Hello,

We build packing robots for food plants and need two bellows vacuum suction cups for filled bags and pouches, one with a 41 mm lip and one with a 34 mm lip. The film is thin and creases as it is gripped.

On a smooth, airtight face at minus 40 kPa, the cups must hold 21 N and 14 N, and we want a factor of two before they let go. Robot moves add up to half the rated load sideways at the lip. Our ejector can reach minus 75 kPa, and the cup must stay open and in one piece at that.

Bags lie at different heights and slopes. The cups should give by at least 12 mm and 8 mm, and land on slopes of up to 25 degrees. As the vacuum comes on, they should raise a 1 kg bag (large cup) or a 0.5 kg bag (small cup) by at least 6 mm by themselves. The air way should be no narrower than a 5 mm bore, and film drawn into the cup must not shut it.

Each cup screws into a G3/8 port with a flat spot face to ISO 1179-1, threaded 12 mm deep. It must seal there without tape or paste. Below the port face we have 50 mm for the large cup and 40 mm for the small one, and no part may be wider than the lip. Please keep them under 30 g and 20 g, because a gripper carries many.

The lip wears first. Operators must be able to change it at the robot by hand, without tools, yet it must never stay behind on a bag. Whatever touches the bags must be food grade.

We expect to take 20,000 of each size a year. They will be made by a moulding shop with a small machine shop. Its lathe can't cut grooves in an end face, and assembly is by hand at a bench, with no glue to cure.

Regards

**Design reasoning**

**What a bag asks of a cup**

The whole face of the 41 mm lip at minus 40 kPa is worth 1,320 mm² × 0.04 N/mm² = 53 N, and the 34 mm lip 36 N. The ratings with their factor of two are 42 N and 28 N, so about four fifths of the face has to work. A lip soft enough to crease with film peels early, so that will be tight.

The lip and the bellows want opposite things. The lip must be very soft. The bellows must fold easily along its axis but stay round at minus 75 kPa. The simplest cup is one silicone moulding that does both. I estimate that a polyurethane bellows of the size I need goes oval at about 90 kPa. Silicone has about a fifth of the stiffness (2.2 against 11 MPa), so the same shape would collapse near 18 kPa. Thicker walls would use up the stroke, and a worn lip would scrap the whole cup. I split it: a metal fitting, a TPU bellows, a silicone lip and a small retainer that holds the lip.

**Folds that shut flat**

Each flank of the large bellows is 3.8 mm high and closes to its wall, at most about 1.25 mm. Three folds have five full flanks, so they give 5 × 2.55 = 12.7 mm, and the end folds add a little; I expect 15 mm. Two folds have three full flanks, worth 7.7 mm, and even with the end folds give only about 10 mm, which is too little. A fourth fold would still fit the height, but it adds sideways swing that nobody wants. The small bellows has a pitch of 6 mm and walls up to 0.85 mm: 5 × 2.15 = 10.7 mm, and I count on 10.

The walls are thin at the roots, 0.7 and 0.6 mm, where the bellows bends, and thicker at the crests, which have to stay round. Each crest also carries a half-round hoop. That rules out blow moulding, which thins the wall most where it stretches furthest, at the crests. I injection mould the bellows over a core in 80 Shore A TPU. The price is paid when it comes off the core: the large bellows' bead stretches from 21.6 to 30.8 mm, or 43 per cent, and the roots by about 45. Any lasting set must be measured on the first shots.

The vacuum acts on roughly the mean inside diameter, 26 and 18.3 mm, so it shuts the folds with about 21 and 10.5 N. I expect stiffnesses of about 1 and 0.8 N/mm. With 1 kg on the large cup, (21 − 9.8) / 1 gives 11 mm of lift. With 0.5 kg on the small one, (10.5 − 4.9) / 0.8 gives 7 mm. A bag at the full rating hangs on open folds and the robot does the lifting.

**A lip that the hand can remove and the vacuum can't**

A silicone bead stretched into a groove is enough to seal the lip to the bellows. It isn't enough to hold it: I estimate that the bead starts to roll out at 27 and 18 N, while pulling a cup off its load at minus 75 kPa puts about 41 and 30 N on this joint. Few glues hold on silicone, and a glued lip can't be changed.

So the bead only seals, and an acetal spool carries the load. Its flange, 20 or 16.6 mm across, sits under the lip's floor. Its neck passes through the lip and the bellows' foot, and a barb standing out 1.1 or 0.85 mm snaps over a ridge in the foot 2.2 or 2 mm thick. The barb's 15 degree lead-in lets it be pushed home by hand. There is 0.3 mm of free travel above the lip's floor so that the barb can pass its catch, and a soft ring under the floor takes up the play afterwards. A barb of 0.8 or 0.7 mm would hold about 47 and 37 N, too little for a lip with a stiffer skirt; in proportion, I expect this one to hold at least 65 and 45 N. The spool has an undercut between flange and barb, so its mould has two slides.

The lip is compression moulded in food-grade silicone of 50 Shore A. Its skirt tapers to 0.5 mm at the rim. Ten cleats underneath spread the suction and guide the creases. They stop 3 mm short of the rim on the large lip and 2.5 mm on the small one, which leaves a smooth sealing band, and their tips sit 0.2 mm behind the rim so that the rim lands first. The large collar flares out to meet its bellows and the small one steps in.

Film can be drawn right over the retainer's flange. Four slots through the flange lead air from its edge to the central hole, so the way stays open.

**The port and the top joint**

The fitting is aluminium 6061-T6, about 12 g on the large cup. In brass it would weigh about 38 g, more than the whole cup may. Nipping it up to 3 N m pulls the thread with about 3 / (0.2 × 0.0166) = 900 N, or 11 MPa in the relief beside the 11 mm bore. Aluminium doesn't notice that; a moulded acetal thread would creep and slacken.

A parallel thread doesn't seal, so a bought 16 × 2 mm NBR O-ring lies in the shoulder. The lathe can't cut that groove, so an end mill does, and it must pass the thread. The gland's inner wall is therefore 16.8 mm against a 16.6 mm thread. At 1.45 mm deep the ring is squeezed 27 per cent and the shoulder seats on metal. The fitting is turned from both ends, two spanner flats are milled, and it is anodised black.

Below the body, a groove takes the bellows' bead. The bead is 1.8 mm thick in a 2.15 mm groove and is stretched on to its floor by 4 to 5 per cent. A flange standing 1.1 or 1 mm proud carries the load, and its cone enters a funnel in the bead so that a straight push seats it. At 0.6 mm proud the bead would grip with only 31 and 22 N. Here it must stretch by 14.8 and 15.6 per cent to pass the flange, instead of 9.7 and 10.5, so I expect 47 and 33 N. As the folds shut they can roll the bead off the groove's floor. The bead then seals upwards on the flat seat under the body, so the flats must not cut that ring: they are 26 mm apart around a 25.6 mm seat on the large cup, and 24 mm apart around a contact ring of about 21 mm on the small one. The spigot's end is dished for the top fold, and a 13 mm seat takes an optional mesh screen.

**Putting it together**

The O-ring rolls over the thread into its gland. The bellows' bead is wetted and pushed on to the spigot. The lip is stretched over the barb on to the retainer's neck, then bead and barb are wetted and the pair is pressed into the foot with an estimated 25 to 60 N. The barb must be wet, because dry it can roll the ridge up instead of snapping. With the bellows' foot held in the other hand, a straight pull of about 70 or 50 N takes the lip off again; peeling from one side takes less. There are no cables or hoses, since the port brings the vacuum.

**Against the brief**

- Holding 21 and 14 N: met by estimate. The factor of two is missed: the lips should let go at about 35 and 25 N, a factor of 1.7 to 1.8, and their sealing beads start to leave the groove at 27 and 18 N, a factor of 1.3. A stiffer skirt would hold more but crease less well with film, yet the skirts must be stiffened, and the beads made to grip harder, until both bear 42 and 28 N in a pull test. Leaky bags will hold less.
- Half the rating sideways: to be tested. On the large cup, 10.5 N acts 22 mm from the bellows' middle, 0.23 N m, far above what the folds resist; on the small one it is 7 N at 17.5 mm, 0.12 N m. The bag will swing until the folds close on one side. What that puts on one edge of the lip and of both joints must be worked out before release.
- Minus 75 kPa: to be tested. I expect the bellows to go oval at about 90 and 115 kPa, so the large one has little in hand. The joint to the fitting should bear 47 + 36 = 83 N and 33 + 24 = 57 N there, the bead's grip and what the vacuum carries. I expect the lips to let go at 61 and 43 N; in proportion to the vacuum it would be 66 and 47 N. Skirts that hold 42 and 28 N raise it to 79 and 53 N, which leaves the joint less than a tenth in hand, on estimates. With those skirts its flange must stand prouder or its bead be stouter. A flange 0.6 mm proud would bear only 68 and 46 N; the deeper groove makes the bellows harder to push on, with about 30 N instead of 20.
- Lip never left behind: to be tested, 65 against 41 N and 45 against 30 N, which is the pull on the lip less what the vacuum carries across the joint. Stiffer skirts raise that to 79 − 20 = 59 N and 53 − 13 = 40 N, which the barbs should still bear. Test them with a slanting pull too, since peeling takes less, and see that the lip's soft floor doesn't slip over the spool's flange. Its sealing bead may roll out before the cup lets go, and must then spring back or be reseated by the next pick.
- Give of 12 and 8 mm: met, about 15 and 10 mm.
- Slope of 25 degrees: met on landing. It closes one side of the folds by 7.9 and 5.7 mm. A nearly shut cup tilts less.
- Lifting by 6 mm: missed on the highest bags, where 11 − 12 and 7 − 8 mm leave no lift. From the free length it is met by estimate on the large cup, 11 mm, and to be tested on the small one, 7 mm. Whatever the landing presses the folds in is lost, so the large cup misses it if pressed in by more than 5 mm, and the small one by more than 1 mm. Bags at different heights will press both in further, by up to the 12 and 8 mm of give you ask for: can your robot rise by that much as the vacuum comes on?
- Air way: met with the flange clear of film, 6.6 and 5.5 mm at the retainer's hole. With film over the flange the slots stay open but leave 7.8 and 6.8 mm², against 19.6 mm² for a 5 mm bore. Do you need the full bore there too? The slots must then be about 3.8 mm wide.
- Port: met, with a 10 mm G3/8 stub, 8 mm of it threaded, in a 12 mm port and the O-ring on its spot face.
- Height below the port: met, 41 and 33 mm; a rated bag draws the small cup out by some 4 mm.
- Width: met. The widest piece above the large lip is the bellows at about 34 mm, and above the small one the fitting at 27.5 mm.
- Mass: met by estimate, 23 and 16 g.
- Lip change by hand: to be tested, with water on barb and bead and the bellows' foot held. A straight pull takes about 70 or 50 N, and a tighter bead will add to that, so try peeling from one side as well. Without vacuum the joint to the fitting holds only 33 to 47 N, so a straight pull on the lip alone would bring the bellows off first. No glue: met.
- Food grade: met. The lip is food-grade silicone. Film also touches the retainer, so that is moulded in a food-contact grade of acetal.
- 20,000 of each size a year: not shown. That is 40,000 fittings, each turned from both ends and milled, so the machine time must be worked out with your shop.

The stiffer skirts, tighter lip beads and firmer joint to the fitting aren't yet in the model that follows. All three hold up its release, so please order no production moulds or fittings yet; the pull tests need only trial ones.

design.py (build123d, millimetres) builds the pieces and their assembly, and ends with product, the parts list, where each made piece names the folder of its shop programs. Its other words: bodies: what moves as one, the first standing still; joins: how the copies of a body hold; joints: a tree, each at 0 in the pose drawn; order: each copy with the way it comes from, and how far; show: about six seconds of the product at work; stands: false if it is held, hung or bolted down; mounted: what a wall, door or bench holds; flexes: a piece that bends as the hinge; part_of: the larger machine; carries: the load of its use; yearly: how many are made in a year; spec: the ratings, loads, sizes and flows of such a product; turn: leaves its place by turning; tools: tool points with their payload.

FILE: design.py
"""Modular bellows suction cups for bags and pouches, with 41 mm and 34 mm lips."""
from math import atan2, degrees, radians, sin, tan

from build123d import *


# A size that differs between the two cups is a table by lip diameter.
CUPS = (41, 34)
CUP_X = {41: 25, 34: -25}
FLATS_TURN = {41: 0, 34: -30}
SEAM_TURN = -10

# Port: G3/8 A male thread to ISO 228
THREAD_D = 16.6
THREAD_ROOT_D = 14.95
THREAD_PITCH = 25.4 / 19
THREAD_ANGLE = 55
THREAD_ROOT_FLAT = 0.25
THREAD_LENGTH = 10  # above the shoulder
THREAD_CHAMFER = 0.9
THREAD_TURNS, THREAD_STOP = 8, 1.2  # the helix runs out in the relief, this far above the shoulder
RELIEF_D, RELIEF_WIDTH, RELIEF_R = 14.9, 2, 0.4
BORE_D, BORE_CHAMFER = 11, 0.4

SEAL_BORE, SEAL_CORD = 16, 2
GLAND_D, GLAND_WIDTH, GLAND_DEPTH = 16.8, 2.6, 1.45

# Fitting
BODY_D = {41: 28, 34: 27.5}
BODY_HEIGHT = {41: 6.2, 34: 5.5}
SHOULDER_D, SHOULDER_DROP = 25, 0.9
ACROSS_FLATS = {41: 26, 34: 24}  # the whole cup screws home by hand; a thin spanner nips it up to 3 N m

# Seat under the fitting: the shut bellows seals on it, in a ring that the flats don't cut
SEAT_D = {41: 25.6, 34: 26.9}
SEAT_CHAMFER = {41: 0.6, 34: 0.3}  # its height at the body's rim

# Spigot of the fitting
GROOVE_D = {41: 22.6, 34: 18}
GROOVE_WIDTH = 2.15
SPIGOT_D = {41: 24.8, 34: 20}
SPIGOT_END_D = {41: 23.6, 34: 18.8}  # enters the funnel of the bellows' bead, whose mouth is 24.2 or 19.5
SPIGOT_HEIGHT = {41: 3.2, 34: 3.1}
SPIGOT_LAND, SPIGOT_R = 0.2, 0.1
DISH_LAND, DISH_DEPTH = 0.4, 1.3  # the top fold closes into the dished end
SCREEN_SEAT_D, SCREEN_SEAT_DEPTH = 13, 1.2  # takes an optional mesh screen

# Bellows
FOLDS = 3
FOLD_PITCH = {41: 7.6, 34: 6}
FIRST_ROOT = {41: 2.7, 34: 1.6}  # above the lip
FLANK_ANGLE = {41: 27, 34: 28}
ROOT_D = {41: 22.8, 34: 16}
ROOT_R = 0.3
FOLD_D = {41: 33.2, 34: 23.4}
CREST_D = {41: 34, 34: 24.4}  # over the hoops
HOOP_R = {41: 0.8, 34: 0.7}
HOOP_BLEND = 0.5
TOP_D = {41: 31, 34: 22.4}
TOP_RISE = {41: 3.9, 34: 2.8}  # above the highest crest
TOP_FACE_D = {41: 28, 34: 20.8}
TOP_ANGLE = 33
TOP_R = {41: 1.5, 34: 0.8}
FOOT_D = {41: 29.6, 34: 21.4}
FOOT_EDGE = 0.9
FOOT_R = 0.5
SEAM_WIDTH, SEAM_HEIGHT = 0.3, 0.15  # where the halves of the mould meet
SOFT_R, CATCH_R = 0.3, 0.2  # small radii of all moulded pieces

ROOT_WALL = {41: 0.7, 34: 0.6}
CREST_WALL = {41: 1.25, 34: 0.85}
HOLLOW_R = {41: 0.35, 34: 0.6}

# Bead of the bellows: it lies free between the groove's walls and seals on its floor or, as the folds shut, on the seat
BEAD = 1.8
BEAD_GRIP = {41: 0.5, 34: 0.35}  # stretch a side, 4 to 5%
FUNNEL = {41: 1.3, 34: 1.1}  # the lead-in, a side
FUNNEL_DEPTH = 1.4
BEAD_HEEL = {41: 0.35, 34: 0.2}
BEAD_ROOM_D = {41: 27.8, 34: 21}

# Foot of the bellows: a stout ring that the lip's bead grips from outside and the retainer's barb from inside
FOOT_BORE = {41: 15, 34: 12.6}
FOOT_GROOVE_D = {41: 18.5, 34: 15}
FOOT_GROOVE = {41: 1.8, 34: 1.5}
FOOT_FLANGE_D = {41: 19.8, 34: 16.6}
FOOT_END_D = {41: 17.6, 34: 13.8}  # the cone starts inside the bore of the lip's bead, 17.9 or 14.4
FOOT_LAND = 0.3
RIDGE = {41: 2.2, 34: 2}
RIDGE_LEAD, RIDGE_LEAD_DEPTH = 0.4, 1

# Lip
LIP_HEIGHT = {41: 9.2, 34: 7.8}
RIM = 0.5
SKIRT_ANGLE = {41: 23, 34: 21}
SKIRT_R = {41: 1, 34: 1.5}
COLLAR_D = {41: 27.5, 34: 23.4}
COLLAR_HEIGHT = {41: 5.8, 34: 5.8}
COLLAR_TOP_D = {41: 30.2, 34: 21.6}  # the large lip flares to its bellows, the small one steps in
COLLAR_TOP = {41: 0.9, 34: 1.6}
COLLAR_TOP_R = {41: 0.8, 34: 0.3}
COLLAR_R = 0.8

# Socket of the lip
LIP_BEAD_PLAY = 0.3  # the bead is this much thinner than the foot's groove is wide
LIP_BEAD_GRIP = 0.3  # stretch a side, 3 to 4%
LIP_BEAD_R = 0.8
FLOOR = 1
OVERTRAVEL = 0.3  # room over the floor: the retainer goes this far past its catch before anything is squeezed
CUSHION_WIDTH, CUSHION_HEIGHT = 1.1, 0.4  # a ring under the floor, which takes up the retainer's play
CUSHION_PRESS = 0.2

# Underside of the lip
UNDERSIDE_ANGLE = {41: 14, 34: 13}
MOUTH_D = {41: 22, 34: 18.2}
MOUTH_R = 0.5
CLEATS = 10
CLEAT_WIDTH = {41: 1.5, 34: 1.3}
CLEAT_TIP_D = {41: 35, 34: 29}
CLEAT_HEIGHT = {41: 1.3, 34: 1.1}
CLEAT_TIP_HEIGHT = {41: 0.5, 34: 0.35}  # the tips stay 0.2 behind the rim, which lands first
NOTCH_FROM_TIP, NOTCH_WIDTH, NOTCH_DEPTH = 1.5, 0.6, 0.3

# Retainer
FLANGE_D = {41: 20, 34: 16.6}
FLANGE = 1.3
FLANGE_R = 0.8
HOLE_D = {41: 6.6, 34: 5.5}
NECK_D = {41: 11.5, 34: 9.5}
NECK_BORE = {41: 8.5, 34: 7}
NECK_R = 0.4
SLOTS, SLOT_TURN = 4, 45
SLOT_WIDTH = {41: 1.5, 34: 1.3}
BARB = {41: 1.1, 34: 0.85}  # the lip lets go of its load before the barb lets go of the foot
BARB_HEIGHT = {41: 5.6, 34: 4.6}  # a lead-in of 15 degrees
BARB_LAND = 0.3
DRAFT = 1

# Motion and ratings
STROKE = {41: 15, 34: 10}  # with the folds pressed on each other; the working vacuum alone draws them 14 and 10
TILT = 30  # the folds shut on one side and open on the other
VACUUM_BAR, DEEPEST_BAR = -0.4, -0.75
HOLDS = {41: 21, 34: 14}  # newtons at that vacuum; on an airtight plate the lips let go at about 35 and 25

# Heights
BELLOWS_HEIGHT = {c: FIRST_ROOT[c] + (FOLDS - 0.5) * FOLD_PITCH[c] + TOP_RISE[c] for c in CUPS}
FOOT_DEPTH = {c: FOOT_GROOVE[c] + RIDGE[c] for c in CUPS}
FLOOR_Z = {c: LIP_HEIGHT[c] - FOOT_DEPTH[c] - OVERTRAVEL - FLOOR for c in CUPS}
RETAINER_Z = {c: FLOOR_Z[c] - CUSHION_HEIGHT + CUSHION_PRESS for c in CUPS}
NECK_HEIGHT = {c: LIP_HEIGHT[c] - FOOT_GROOVE[c] - RETAINER_Z[c] for c in CUPS}
SHOULDER_Z = {c: LIP_HEIGHT[c] + BELLOWS_HEIGHT[c] + BODY_HEIGHT[c] for c in CUPS}
SEAL_Z = {c: SHOULDER_Z[c] - GLAND_DEPTH + SEAL_CORD / 2 for c in CUPS}


def slope(angle):
    return tan(radians(angle))


def setback(half_angle):
    """How far a fillet of radius 1 stands back from its corner."""
    return 1 / sin(radians(half_angle)) - 1


def outline(*corners):
    """A closed outline through corners (r, z) or (r, z, fillet radius)."""
    points, rounds = [Vector(corner[:2]) for corner in corners], []
    for k, (point, corner) in enumerate(zip(points, corners)):
        back, on = ((points[(k + step) % len(points)] - point).normalized() for step in (-1, 1))
        radius, half = corner[2] if len(corner) > 2 else 0, back.get_angle(on) / 2
        middle = point + (back + on).normalized() * radius * setback(half) if radius else point
        rounds.append((point + back * radius / slope(half), middle, point + on * radius / slope(half)))
    with BuildSketch() as sketch:
        with BuildLine():
            for (start, middle, end), (following, *_) in zip(rounds, rounds[1:] + rounds[:1]):
                if start != end:
                    ThreePointArc(start, middle, end)
                if end != following:
                    Line(end, following)
        make_face()
    return sketch.sketch


def section(*corners):
    """Such an outline in the XZ plane."""
    return Plane.XZ * outline(*corners)


def thread_turn():
    """One right-hand turn of the thread's groove, rising from z = 0."""
    root, out, flat = THREAD_ROOT_D / 2, THREAD_D / 2 + THREAD_ROOT_FLAT / 2, THREAD_ROOT_FLAT / 2
    mouth = flat + (out - root) * slope(THREAD_ANGLE / 2)
    with BuildPart() as part:
        with BuildLine() as path:
            Helix(THREAD_PITCH, THREAD_PITCH, root)
        sweep(section((root, -flat), (out, -mouth), (out, mouth), (root, flat)), path.wire(), is_frenet=True)
    return part.part


def fitting(cup):
    """Origin: the middle of the mounting shoulder."""
    body, groove, spigot, crest, bore = BODY_D[cup] / 2, GROOVE_D[cup] / 2, SPIGOT_D[cup] / 2, THREAD_D / 2, BORE_D / 2
    under, tip, seat = -BODY_HEIGHT[cup], SPIGOT_END_D[cup] / 2, SCREEN_SEAT_D / 2
    end, dish = under - SPIGOT_HEIGHT[cup], tip - DISH_LAND
    dish_floor = end + DISH_DEPTH
    groove_turn = thread_turn()
    with BuildPart() as part:
        # Threaded stub, body and grooved spigot with its cone
        revolve(section(
            (0, THREAD_LENGTH), (crest - THREAD_CHAMFER, THREAD_LENGTH), (crest, THREAD_LENGTH - THREAD_CHAMFER),
            (crest, RELIEF_WIDTH + crest - RELIEF_D / 2), (RELIEF_D / 2, RELIEF_WIDTH), (RELIEF_D / 2, 0, RELIEF_R),
            (SHOULDER_D / 2, 0), (body, -SHOULDER_DROP), (body, under + SEAT_CHAMFER[cup]), (SEAT_D[cup] / 2, under),
            (groove, under), (groove, under - GROOVE_WIDTH), (spigot, under - GROOVE_WIDTH, SPIGOT_R),
            (spigot, under - GROOVE_WIDTH - SPIGOT_LAND), (tip, end), (0, end)), Axis.Z)
        # Thread
        for k in range(THREAD_TURNS):
            with Locations((0, 0, THREAD_STOP + k * THREAD_PITCH)):
                add(groove_turn, mode=Mode.SUBTRACT)
        # Gland for the O-ring
        with BuildSketch():
            Circle(GLAND_D / 2 + GLAND_WIDTH)
            Circle(GLAND_D / 2, mode=Mode.SUBTRACT)
        extrude(amount=-GLAND_DEPTH, mode=Mode.SUBTRACT)
        # Air way, with the seat for a screen and the dished end
        revolve(section(
            (0, THREAD_LENGTH), (bore + BORE_CHAMFER, THREAD_LENGTH), (bore, THREAD_LENGTH - BORE_CHAMFER),
            (bore, dish_floor + SCREEN_SEAT_DEPTH), (seat, dish_floor + SCREEN_SEAT_DEPTH), (seat, dish_floor),
            (dish - DISH_DEPTH, dish_floor), (dish, end), (0, end)), Axis.Z, mode=Mode.SUBTRACT)
        # Two spanner flats
        with GridLocations(ACROSS_FLATS[cup] + body, 0, 2, 1):
            Box(body, BODY_D[cup], BODY_HEIGHT[cup], align=(Align.CENTER, Align.CENTER, Align.MAX), mode=Mode.SUBTRACT)
    return part.part


def bellows(cup):
    """Origin: the middle of the face that rests on the lip's collar."""
    pitch, top, angle = FOLD_PITCH[cup], BELLOWS_HEIGHT[cup], FLANK_ANGLE[cup]
    roots = [FIRST_ROOT[cup] + k * pitch for k in range(FOLDS)]
    crests = [z + pitch / 2 for z in roots]
    # The flanks meet at these radii before they are rounded, outside and inside.
    root = ROOT_D[cup] / 2 - ROOT_R * setback(angle)
    fold = root + pitch / 2 / slope(angle)
    fold_r = (fold - FOLD_D[cup] / 2) / setback(angle)
    waist, hollow = root - ROOT_WALL[cup] / sin(radians(angle)), fold - CREST_WALL[cup] / sin(radians(angle))
    inner_angle = degrees(atan2(pitch / 2, hollow - waist))
    waist_r = (ROOT_D[cup] / 2 - ROOT_WALL[cup] - waist) / setback(inner_angle)
    outside = [c for a, b in zip(roots, crests) for c in ((root, a, ROOT_R), (fold, b, fold_r))]
    inside = [c for a, b in zip(roots, crests) for c in ((waist, a, waist_r), (hollow, b, HOLLOW_R[cup]))]
    foot, foot_bore, groove, flange = FOOT_D[cup] / 2, FOOT_BORE[cup] / 2, FOOT_GROOVE_D[cup] / 2, FOOT_FLANGE_D[cup] / 2
    catch, bottom, neck = -FOOT_GROOVE[cup], -FOOT_DEPTH[cup], NECK_D[cup] / 2
    shoulder, face = TOP_D[cup] / 2, TOP_FACE_D[cup] / 2
    bead, room = GROOVE_D[cup] / 2 - BEAD_GRIP[cup], BEAD_ROOM_D[cup] / 2
    with BuildSketch(Plane.XZ) as profile:
        # Foot with its cone and the groove for the lip, and the folds
        add(outline(
            (0, bottom), (FOOT_END_D[cup] / 2, bottom), (flange, catch - FOOT_LAND), (flange, catch, CATCH_R),
            (groove, catch, SOFT_R), (groove, 0, SOFT_R), (foot, 0, SOFT_R), (foot, FOOT_EDGE, FOOT_R),
            *outside, (fold - TOP_RISE[cup] / slope(angle), top), (0, top)))
        # Shoulder under the fitting
        add(outline(
            (0, crests[-1]), (shoulder, crests[-1]), (shoulder, top - (shoulder - face) * slope(TOP_ANGLE), TOP_R[cup]),
            (face, top), (0, top)))
        # A half-round hoop on each crest, blended into the fold
        with Locations([(CREST_D[cup] / 2 - HOOP_R[cup], z) for z in crests]):
            Circle(HOOP_R[cup])
        fillet(profile.vertices(Select.LAST).filter_by_position(Axis.X, shoulder, FOLD_D[cup] / 2), HOOP_BLEND)
    with BuildSketch(Plane.YZ) as seam:
        with Locations((SEAM_HEIGHT, 0)):
            add(profile.sketch_local)
        with Locations((0, SOFT_R)):
            Rectangle(CREST_D[cup], top - 2 * SOFT_R, align=Align.MIN, mode=Mode.INTERSECT)
        mirror(about=Plane.YZ)
    with BuildPart() as part:
        revolve(profile.sketch, Axis.Z)
        # A fine seam runs up the front and the back
        extrude(seam.sketch, SEAM_WIDTH / 2, both=True)
        # The room inside, from the ridge for the retainer up to the bead and its funnel
        revolve(section(
            (0, bottom), (neck + RIDGE_LEAD, bottom), (neck, bottom + RIDGE_LEAD_DEPTH), (neck, catch, CATCH_R), (foot_bore, catch, FOOT_R),
            (foot_bore, roots[0] + (foot_bore - waist) * slope(inner_angle), FOOT_R), *inside[1:],
            (room, crests[-1] + (hollow - room) * slope(inner_angle)), (room, top - BEAD, CATCH_R),
            (bead + BEAD_HEEL[cup], top - BEAD, CATCH_R), (bead, top - FUNNEL_DEPTH, SOFT_R), (bead + FUNNEL[cup], top), (0, top)),
            Axis.Z, mode=Mode.SUBTRACT)
    return part.part


def lip(cup):
    """Origin: the middle of the sealing rim."""
    rim, collar, top, mouth, tip = cup / 2, COLLAR_D[cup] / 2, COLLAR_TOP_D[cup] / 2, MOUTH_D[cup] / 2, CLEAT_TIP_D[cup] / 2
    height, floor, neck, flange = LIP_HEIGHT[cup], FLOOR_Z[cup], NECK_D[cup] / 2, FOOT_FLANGE_D[cup] / 2
    bead, catch = FOOT_GROOVE_D[cup] / 2 - LIP_BEAD_GRIP, height - FOOT_GROOVE[cup]
    cushion, cushion_z = neck + CUSHION_WIDTH, floor - CUSHION_HEIGHT

    def underside(radius):
        return (rim - radius) * slope(UNDERSIDE_ANGLE[cup])

    def cleat_face(radius):
        return underside(radius) - CLEAT_HEIGHT[cup] + (CLEAT_HEIGHT[cup] - CLEAT_TIP_HEIGHT[cup]) * (radius - mouth) / (tip - mouth)

    notch_out, notch_in, cleat_in = tip - NOTCH_FROM_TIP, tip - NOTCH_FROM_TIP - NOTCH_WIDTH, mouth + MOUTH_R
    with BuildPart() as cleat:
        extrude(section(
            (cleat_in, underside(cleat_in) + RIM), (cleat_in, cleat_face(cleat_in), SOFT_R),
            (notch_in, cleat_face(notch_in)), (notch_in, cleat_face(notch_in) + NOTCH_DEPTH),
            (notch_out, cleat_face(notch_out) + NOTCH_DEPTH), (notch_out, cleat_face(notch_out)),
            (tip, cleat_face(tip), SOFT_R), (tip, underside(tip) + RIM)), CLEAT_WIDTH[cup] / 2, both=True)
    with BuildPart() as part:
        revolve(section(
            # Skirt and collar
            (rim, 0), (rim, RIM), (collar, RIM + (rim - collar) * slope(SKIRT_ANGLE[cup]), SKIRT_R[cup]),
            (collar, COLLAR_HEIGHT[cup], COLLAR_R), (top, height - COLLAR_TOP[cup], COLLAR_TOP_R[cup]), (top, height, SOFT_R),
            # Bead that seals in the foot's groove, and the socket for the foot
            (bead, height, LIP_BEAD_R), (bead, catch + LIP_BEAD_PLAY, SOFT_R), (flange, catch + LIP_BEAD_PLAY, CATCH_R),
            (flange, catch - FOOT_LAND - OVERTRAVEL), (FOOT_END_D[cup] / 2, floor + FLOOR),
            # Floor with its cushion, and the mouth
            (neck, floor + FLOOR, CATCH_R), (neck, cushion_z, NECK_R), (cushion - CUSHION_HEIGHT, cushion_z, SOFT_R), (cushion, floor),
            (mouth, floor, MOUTH_R), (mouth, underside(mouth), MOUTH_R)), Axis.Z)
        # Cleats spread the suction and crease the skirt with the film
        with PolarLocations(0, CLEATS, start_angle=90):
            add(cleat.part)
    return part.part


def slots(cup):
    """The retainer's slots, seen along its axis."""
    with BuildSketch() as sketch:
        with PolarLocations(FLANGE_D[cup] / 2, SLOTS, start_angle=SLOT_TURN):
            Rectangle(FLANGE_D[cup], SLOT_WIDTH[cup])
    return sketch.sketch


def retainer(cup):
    """Origin: the middle of the flange's face that carries the lip."""
    flange, neck, bore, hole, thick = FLANGE_D[cup] / 2, NECK_D[cup] / 2, NECK_BORE[cup] / 2, HOLE_D[cup] / 2, FLANGE
    catch, top, barb = NECK_HEIGHT[cup], NECK_HEIGHT[cup] + BARB_HEIGHT[cup], neck + BARB[cup]
    with BuildPart() as part:
        # Flange, rounded where film touches it, with the root of the neck
        revolve(section(
            (hole, 0), (hole + thick * slope(DRAFT), -thick, SOFT_R), (flange - thick * slope(DRAFT), -thick, FLANGE_R), (flange, 0),
            (neck, 0, NECK_R), (neck, NECK_R), (bore, NECK_R), (bore, 0, NECK_R)), Axis.Z)
        # Slots keep the air way open under film
        extrude(slots(cup), thick, both=True, mode=Mode.SUBTRACT)
        # Neck, and the barb with its lead-in
        revolve(section(
            (bore, 0), (neck, 0), (neck, catch, CATCH_R), (barb, catch), (barb, catch + BARB_LAND),
            (neck - SOFT_R, top), (bore + top * slope(DRAFT), top), (bore, NECK_R)), Axis.Z)
    return part.part


def make_fitting_41():
    return fitting(41)


def make_fitting_34():
    return fitting(34)


def make_bellows_41():
    return bellows(41)


def make_bellows_34():
    return bellows(34)


def make_lip_41():
    return lip(41)


def make_lip_34():
    return lip(34)


def make_retainer_41():
    return retainer(41)


def make_retainer_34():
    return retainer(34)


def make_o_ring():
    with BuildPart() as part:
        Torus((SEAL_BORE + SEAL_CORD) / 2, SEAL_CORD / 2)
    return part.part


def on_axis(cup, z):
    return [CUP_X[cup], 0, z]


if __name__ == "__main__":
    o_ring = make_o_ring()
    assembly = Compound(children=[
        Location(on_axis(41, SHOULDER_Z[41]), FLATS_TURN[41]) * make_fitting_41(),  # Fitting 41-1
        Location(on_axis(41, SEAL_Z[41])) * o_ring,  # O-ring-1
        Location(on_axis(41, LIP_HEIGHT[41]), SEAM_TURN) * make_bellows_41(),  # Bellows 41-1
        Location(on_axis(41, 0)) * make_lip_41(),  # Lip 41-1
        Location(on_axis(41, RETAINER_Z[41])) * make_retainer_41(),  # Retainer 41-1
        Location(on_axis(34, SHOULDER_Z[34]), FLATS_TURN[34]) * make_fitting_34(),  # Fitting 34-1
        Location(on_axis(34, SEAL_Z[34])) * o_ring,  # O-ring-2
        Location(on_axis(34, LIP_HEIGHT[34]), SEAM_TURN) * make_bellows_34(),  # Bellows 34-1
        Location(on_axis(34, 0)) * make_lip_34(),  # Lip 34-1
        Location(on_axis(34, RETAINER_Z[34])) * make_retainer_34(),  # Retainer 34-1
    ])

UP, DOWN = [0, 0, 1], [0, 0, -1]
KINDS = {
    "Fitting": {"material": "aluminium 6061-T6", "finish": "black anodised",
                "threads": [{"male": True, "d": THREAD_D, "pitch": THREAD_PITCH, "from": [0, 0, THREAD_LENGTH], "to": [0, 0, RELIEF_WIDTH]}]},
    "Bellows": {"material": "TPU", "finish": "translucent #e2852e plastic"},  # food grade, 80 Shore A
    "Lip": {"material": "silicone", "finish": "#0888dd plastic"},  # food grade, 50 Shore A
    "Retainer": {"material": "acetal (POM)", "finish": "white plastic"},  # food-contact grade
}


def pose(stroke, tilt):
    """Both cups at a share of their stroke and of their tilt."""
    return {name: value for c in CUPS for name, value in ((f"bellows {c}.slide", stroke * STROKE[c]), (f"bellows {c}.turn", tilt * TILT))}


# The cups are passive: no drives, cables or boards. Their supply is vacuum at the G3/8 port, -40 kPa in use.
# Air runs between the cleats, through the retainer's slots and hole, up the bellows and out through the fitting.
product = {
    "name": "Bellows suction cups for bags, 41 mm and 34 mm",
    "yearly": 20000,  # of each size
    "pieces": {
        **{f"{kind} {c}": {"folder": f"{kind.lower()}_{c}", **made} for c in CUPS for kind, made in KINDS.items()},
        "O-ring": {"bought": f"ORING {SEAL_BORE}x{SEAL_CORD}", "material": "rubber NBR", "finish": "black rubber"},
    },
    "bodies": {
        "fittings": ["Fitting 41-1", "O-ring-1", "Bellows 41-1", "Fitting 34-1", "O-ring-2", "Bellows 34-1"],
        **{f"lip {c}": [f"Lip {c}-1", f"Retainer {c}-1"] for c in CUPS},
    },
    "joins": [
        *([f"{a} {c}-1", f"{b} {c}-1", "snap"] for c in CUPS
          for a, b in (("Bellows", "Fitting"), ("Lip", "Retainer"), ("Lip", "Bellows"), ("Retainer", "Bellows"))),
        *([f"O-ring-{n}", f"Fitting {c}-1", "press"] for n, c in enumerate(CUPS, 1)),  # stretched on to the gland's inner wall
    ],
    "joints": [{"name": f"bellows {c}", "type": "turn-slide", "on": "fittings", "moves": f"lip {c}", "flexes": f"Bellows {c}-1",
                "at": on_axis(c, LIP_HEIGHT[c] + BELLOWS_HEIGHT[c] / 2), "axis": UP, "about": [0, 1, 0],
                "range": {"slide": [0, STROKE[c]], "turn": [-TILT, TILT]}} for c in CUPS],
    # The beads and the barb are wetted with water. The bellows goes on with about 30 N; lip and retainer go on together
    # with 25 to 60 N.
    "order": [step for n, c in enumerate(CUPS, 1) for step in (
        {"put": [f"Fitting {c}-1"], "from": UP, "travel": 60},
        {"put": [f"O-ring-{n}"], "from": UP, "travel": 15},
        {"put": [f"Bellows {c}-1"], "from": DOWN, "travel": 10},
        {"group": f"lip {c}", "steps": [{"put": [f"Retainer {c}-1"]}, {"put": [f"Lip {c}-1"], "from": UP, "travel": 14}]},
        {"put": [f"@lip {c}"], "from": DOWN, "travel": 10})],
    "show": [
        {"move": pose(0.2, 0.5), "seconds": 1},  # the lips settle on a sloping bag
        {"move": pose(1, 0), "seconds": 1.2},  # vacuum shuts the folds, which lifts a light bag
        {"move": pose(1, 0), "seconds": 0.6},
        {"move": pose(0, 0), "seconds": 0.7},  # vented, the bellows spring back
        {"move": pose(0.2, -0.5), "seconds": 0.9},  # the next bag slopes the other way
        {"move": pose(1, 0), "seconds": 1},
        {"move": pose(0, 0), "seconds": 0.7},
    ],
    "tools": [{"on": f"Lip {c}-1", "at": on_axis(c, 0), "payload_kg": HOLDS[c] / 10} for c in CUPS],
    "carries": [{"on": [f"Lip {c}-1"], "newtons": HOLDS[c]} for c in CUPS],
    "stands": False,
    "mounted": [f"Fitting {c}-1" for c in CUPS],
    "part_of": "vacuum gripper of a packing robot",
    "spec": {
        "grams": 39,  # an estimate: 23 g for the 41 mm cup and 16 g for the 34 mm cup
        "size": [None, 41, 51],
        "mates": [[f"Fitting {c}-1", "G3/8"] for c in CUPS],
        "loads": [load for c in CUPS for load in (
            {"in": f"Bellows {c}-1", "bar": DEEPEST_BAR},
            {"on": f"Lip {c}-1", "newtons": HOLDS[c] / 2, "way": [1, 0, 0], "at": on_axis(c, 0)})],
        "flows": [{"of": "air", "bar": VACUUM_BAR, "in": on_axis(c, RETAINER_Z[c] - FLANGE / 2),
                   "out": on_axis(c, SHOULDER_Z[c] + THREAD_LENGTH - 1), "bore": 5} for c in CUPS],
    },
}
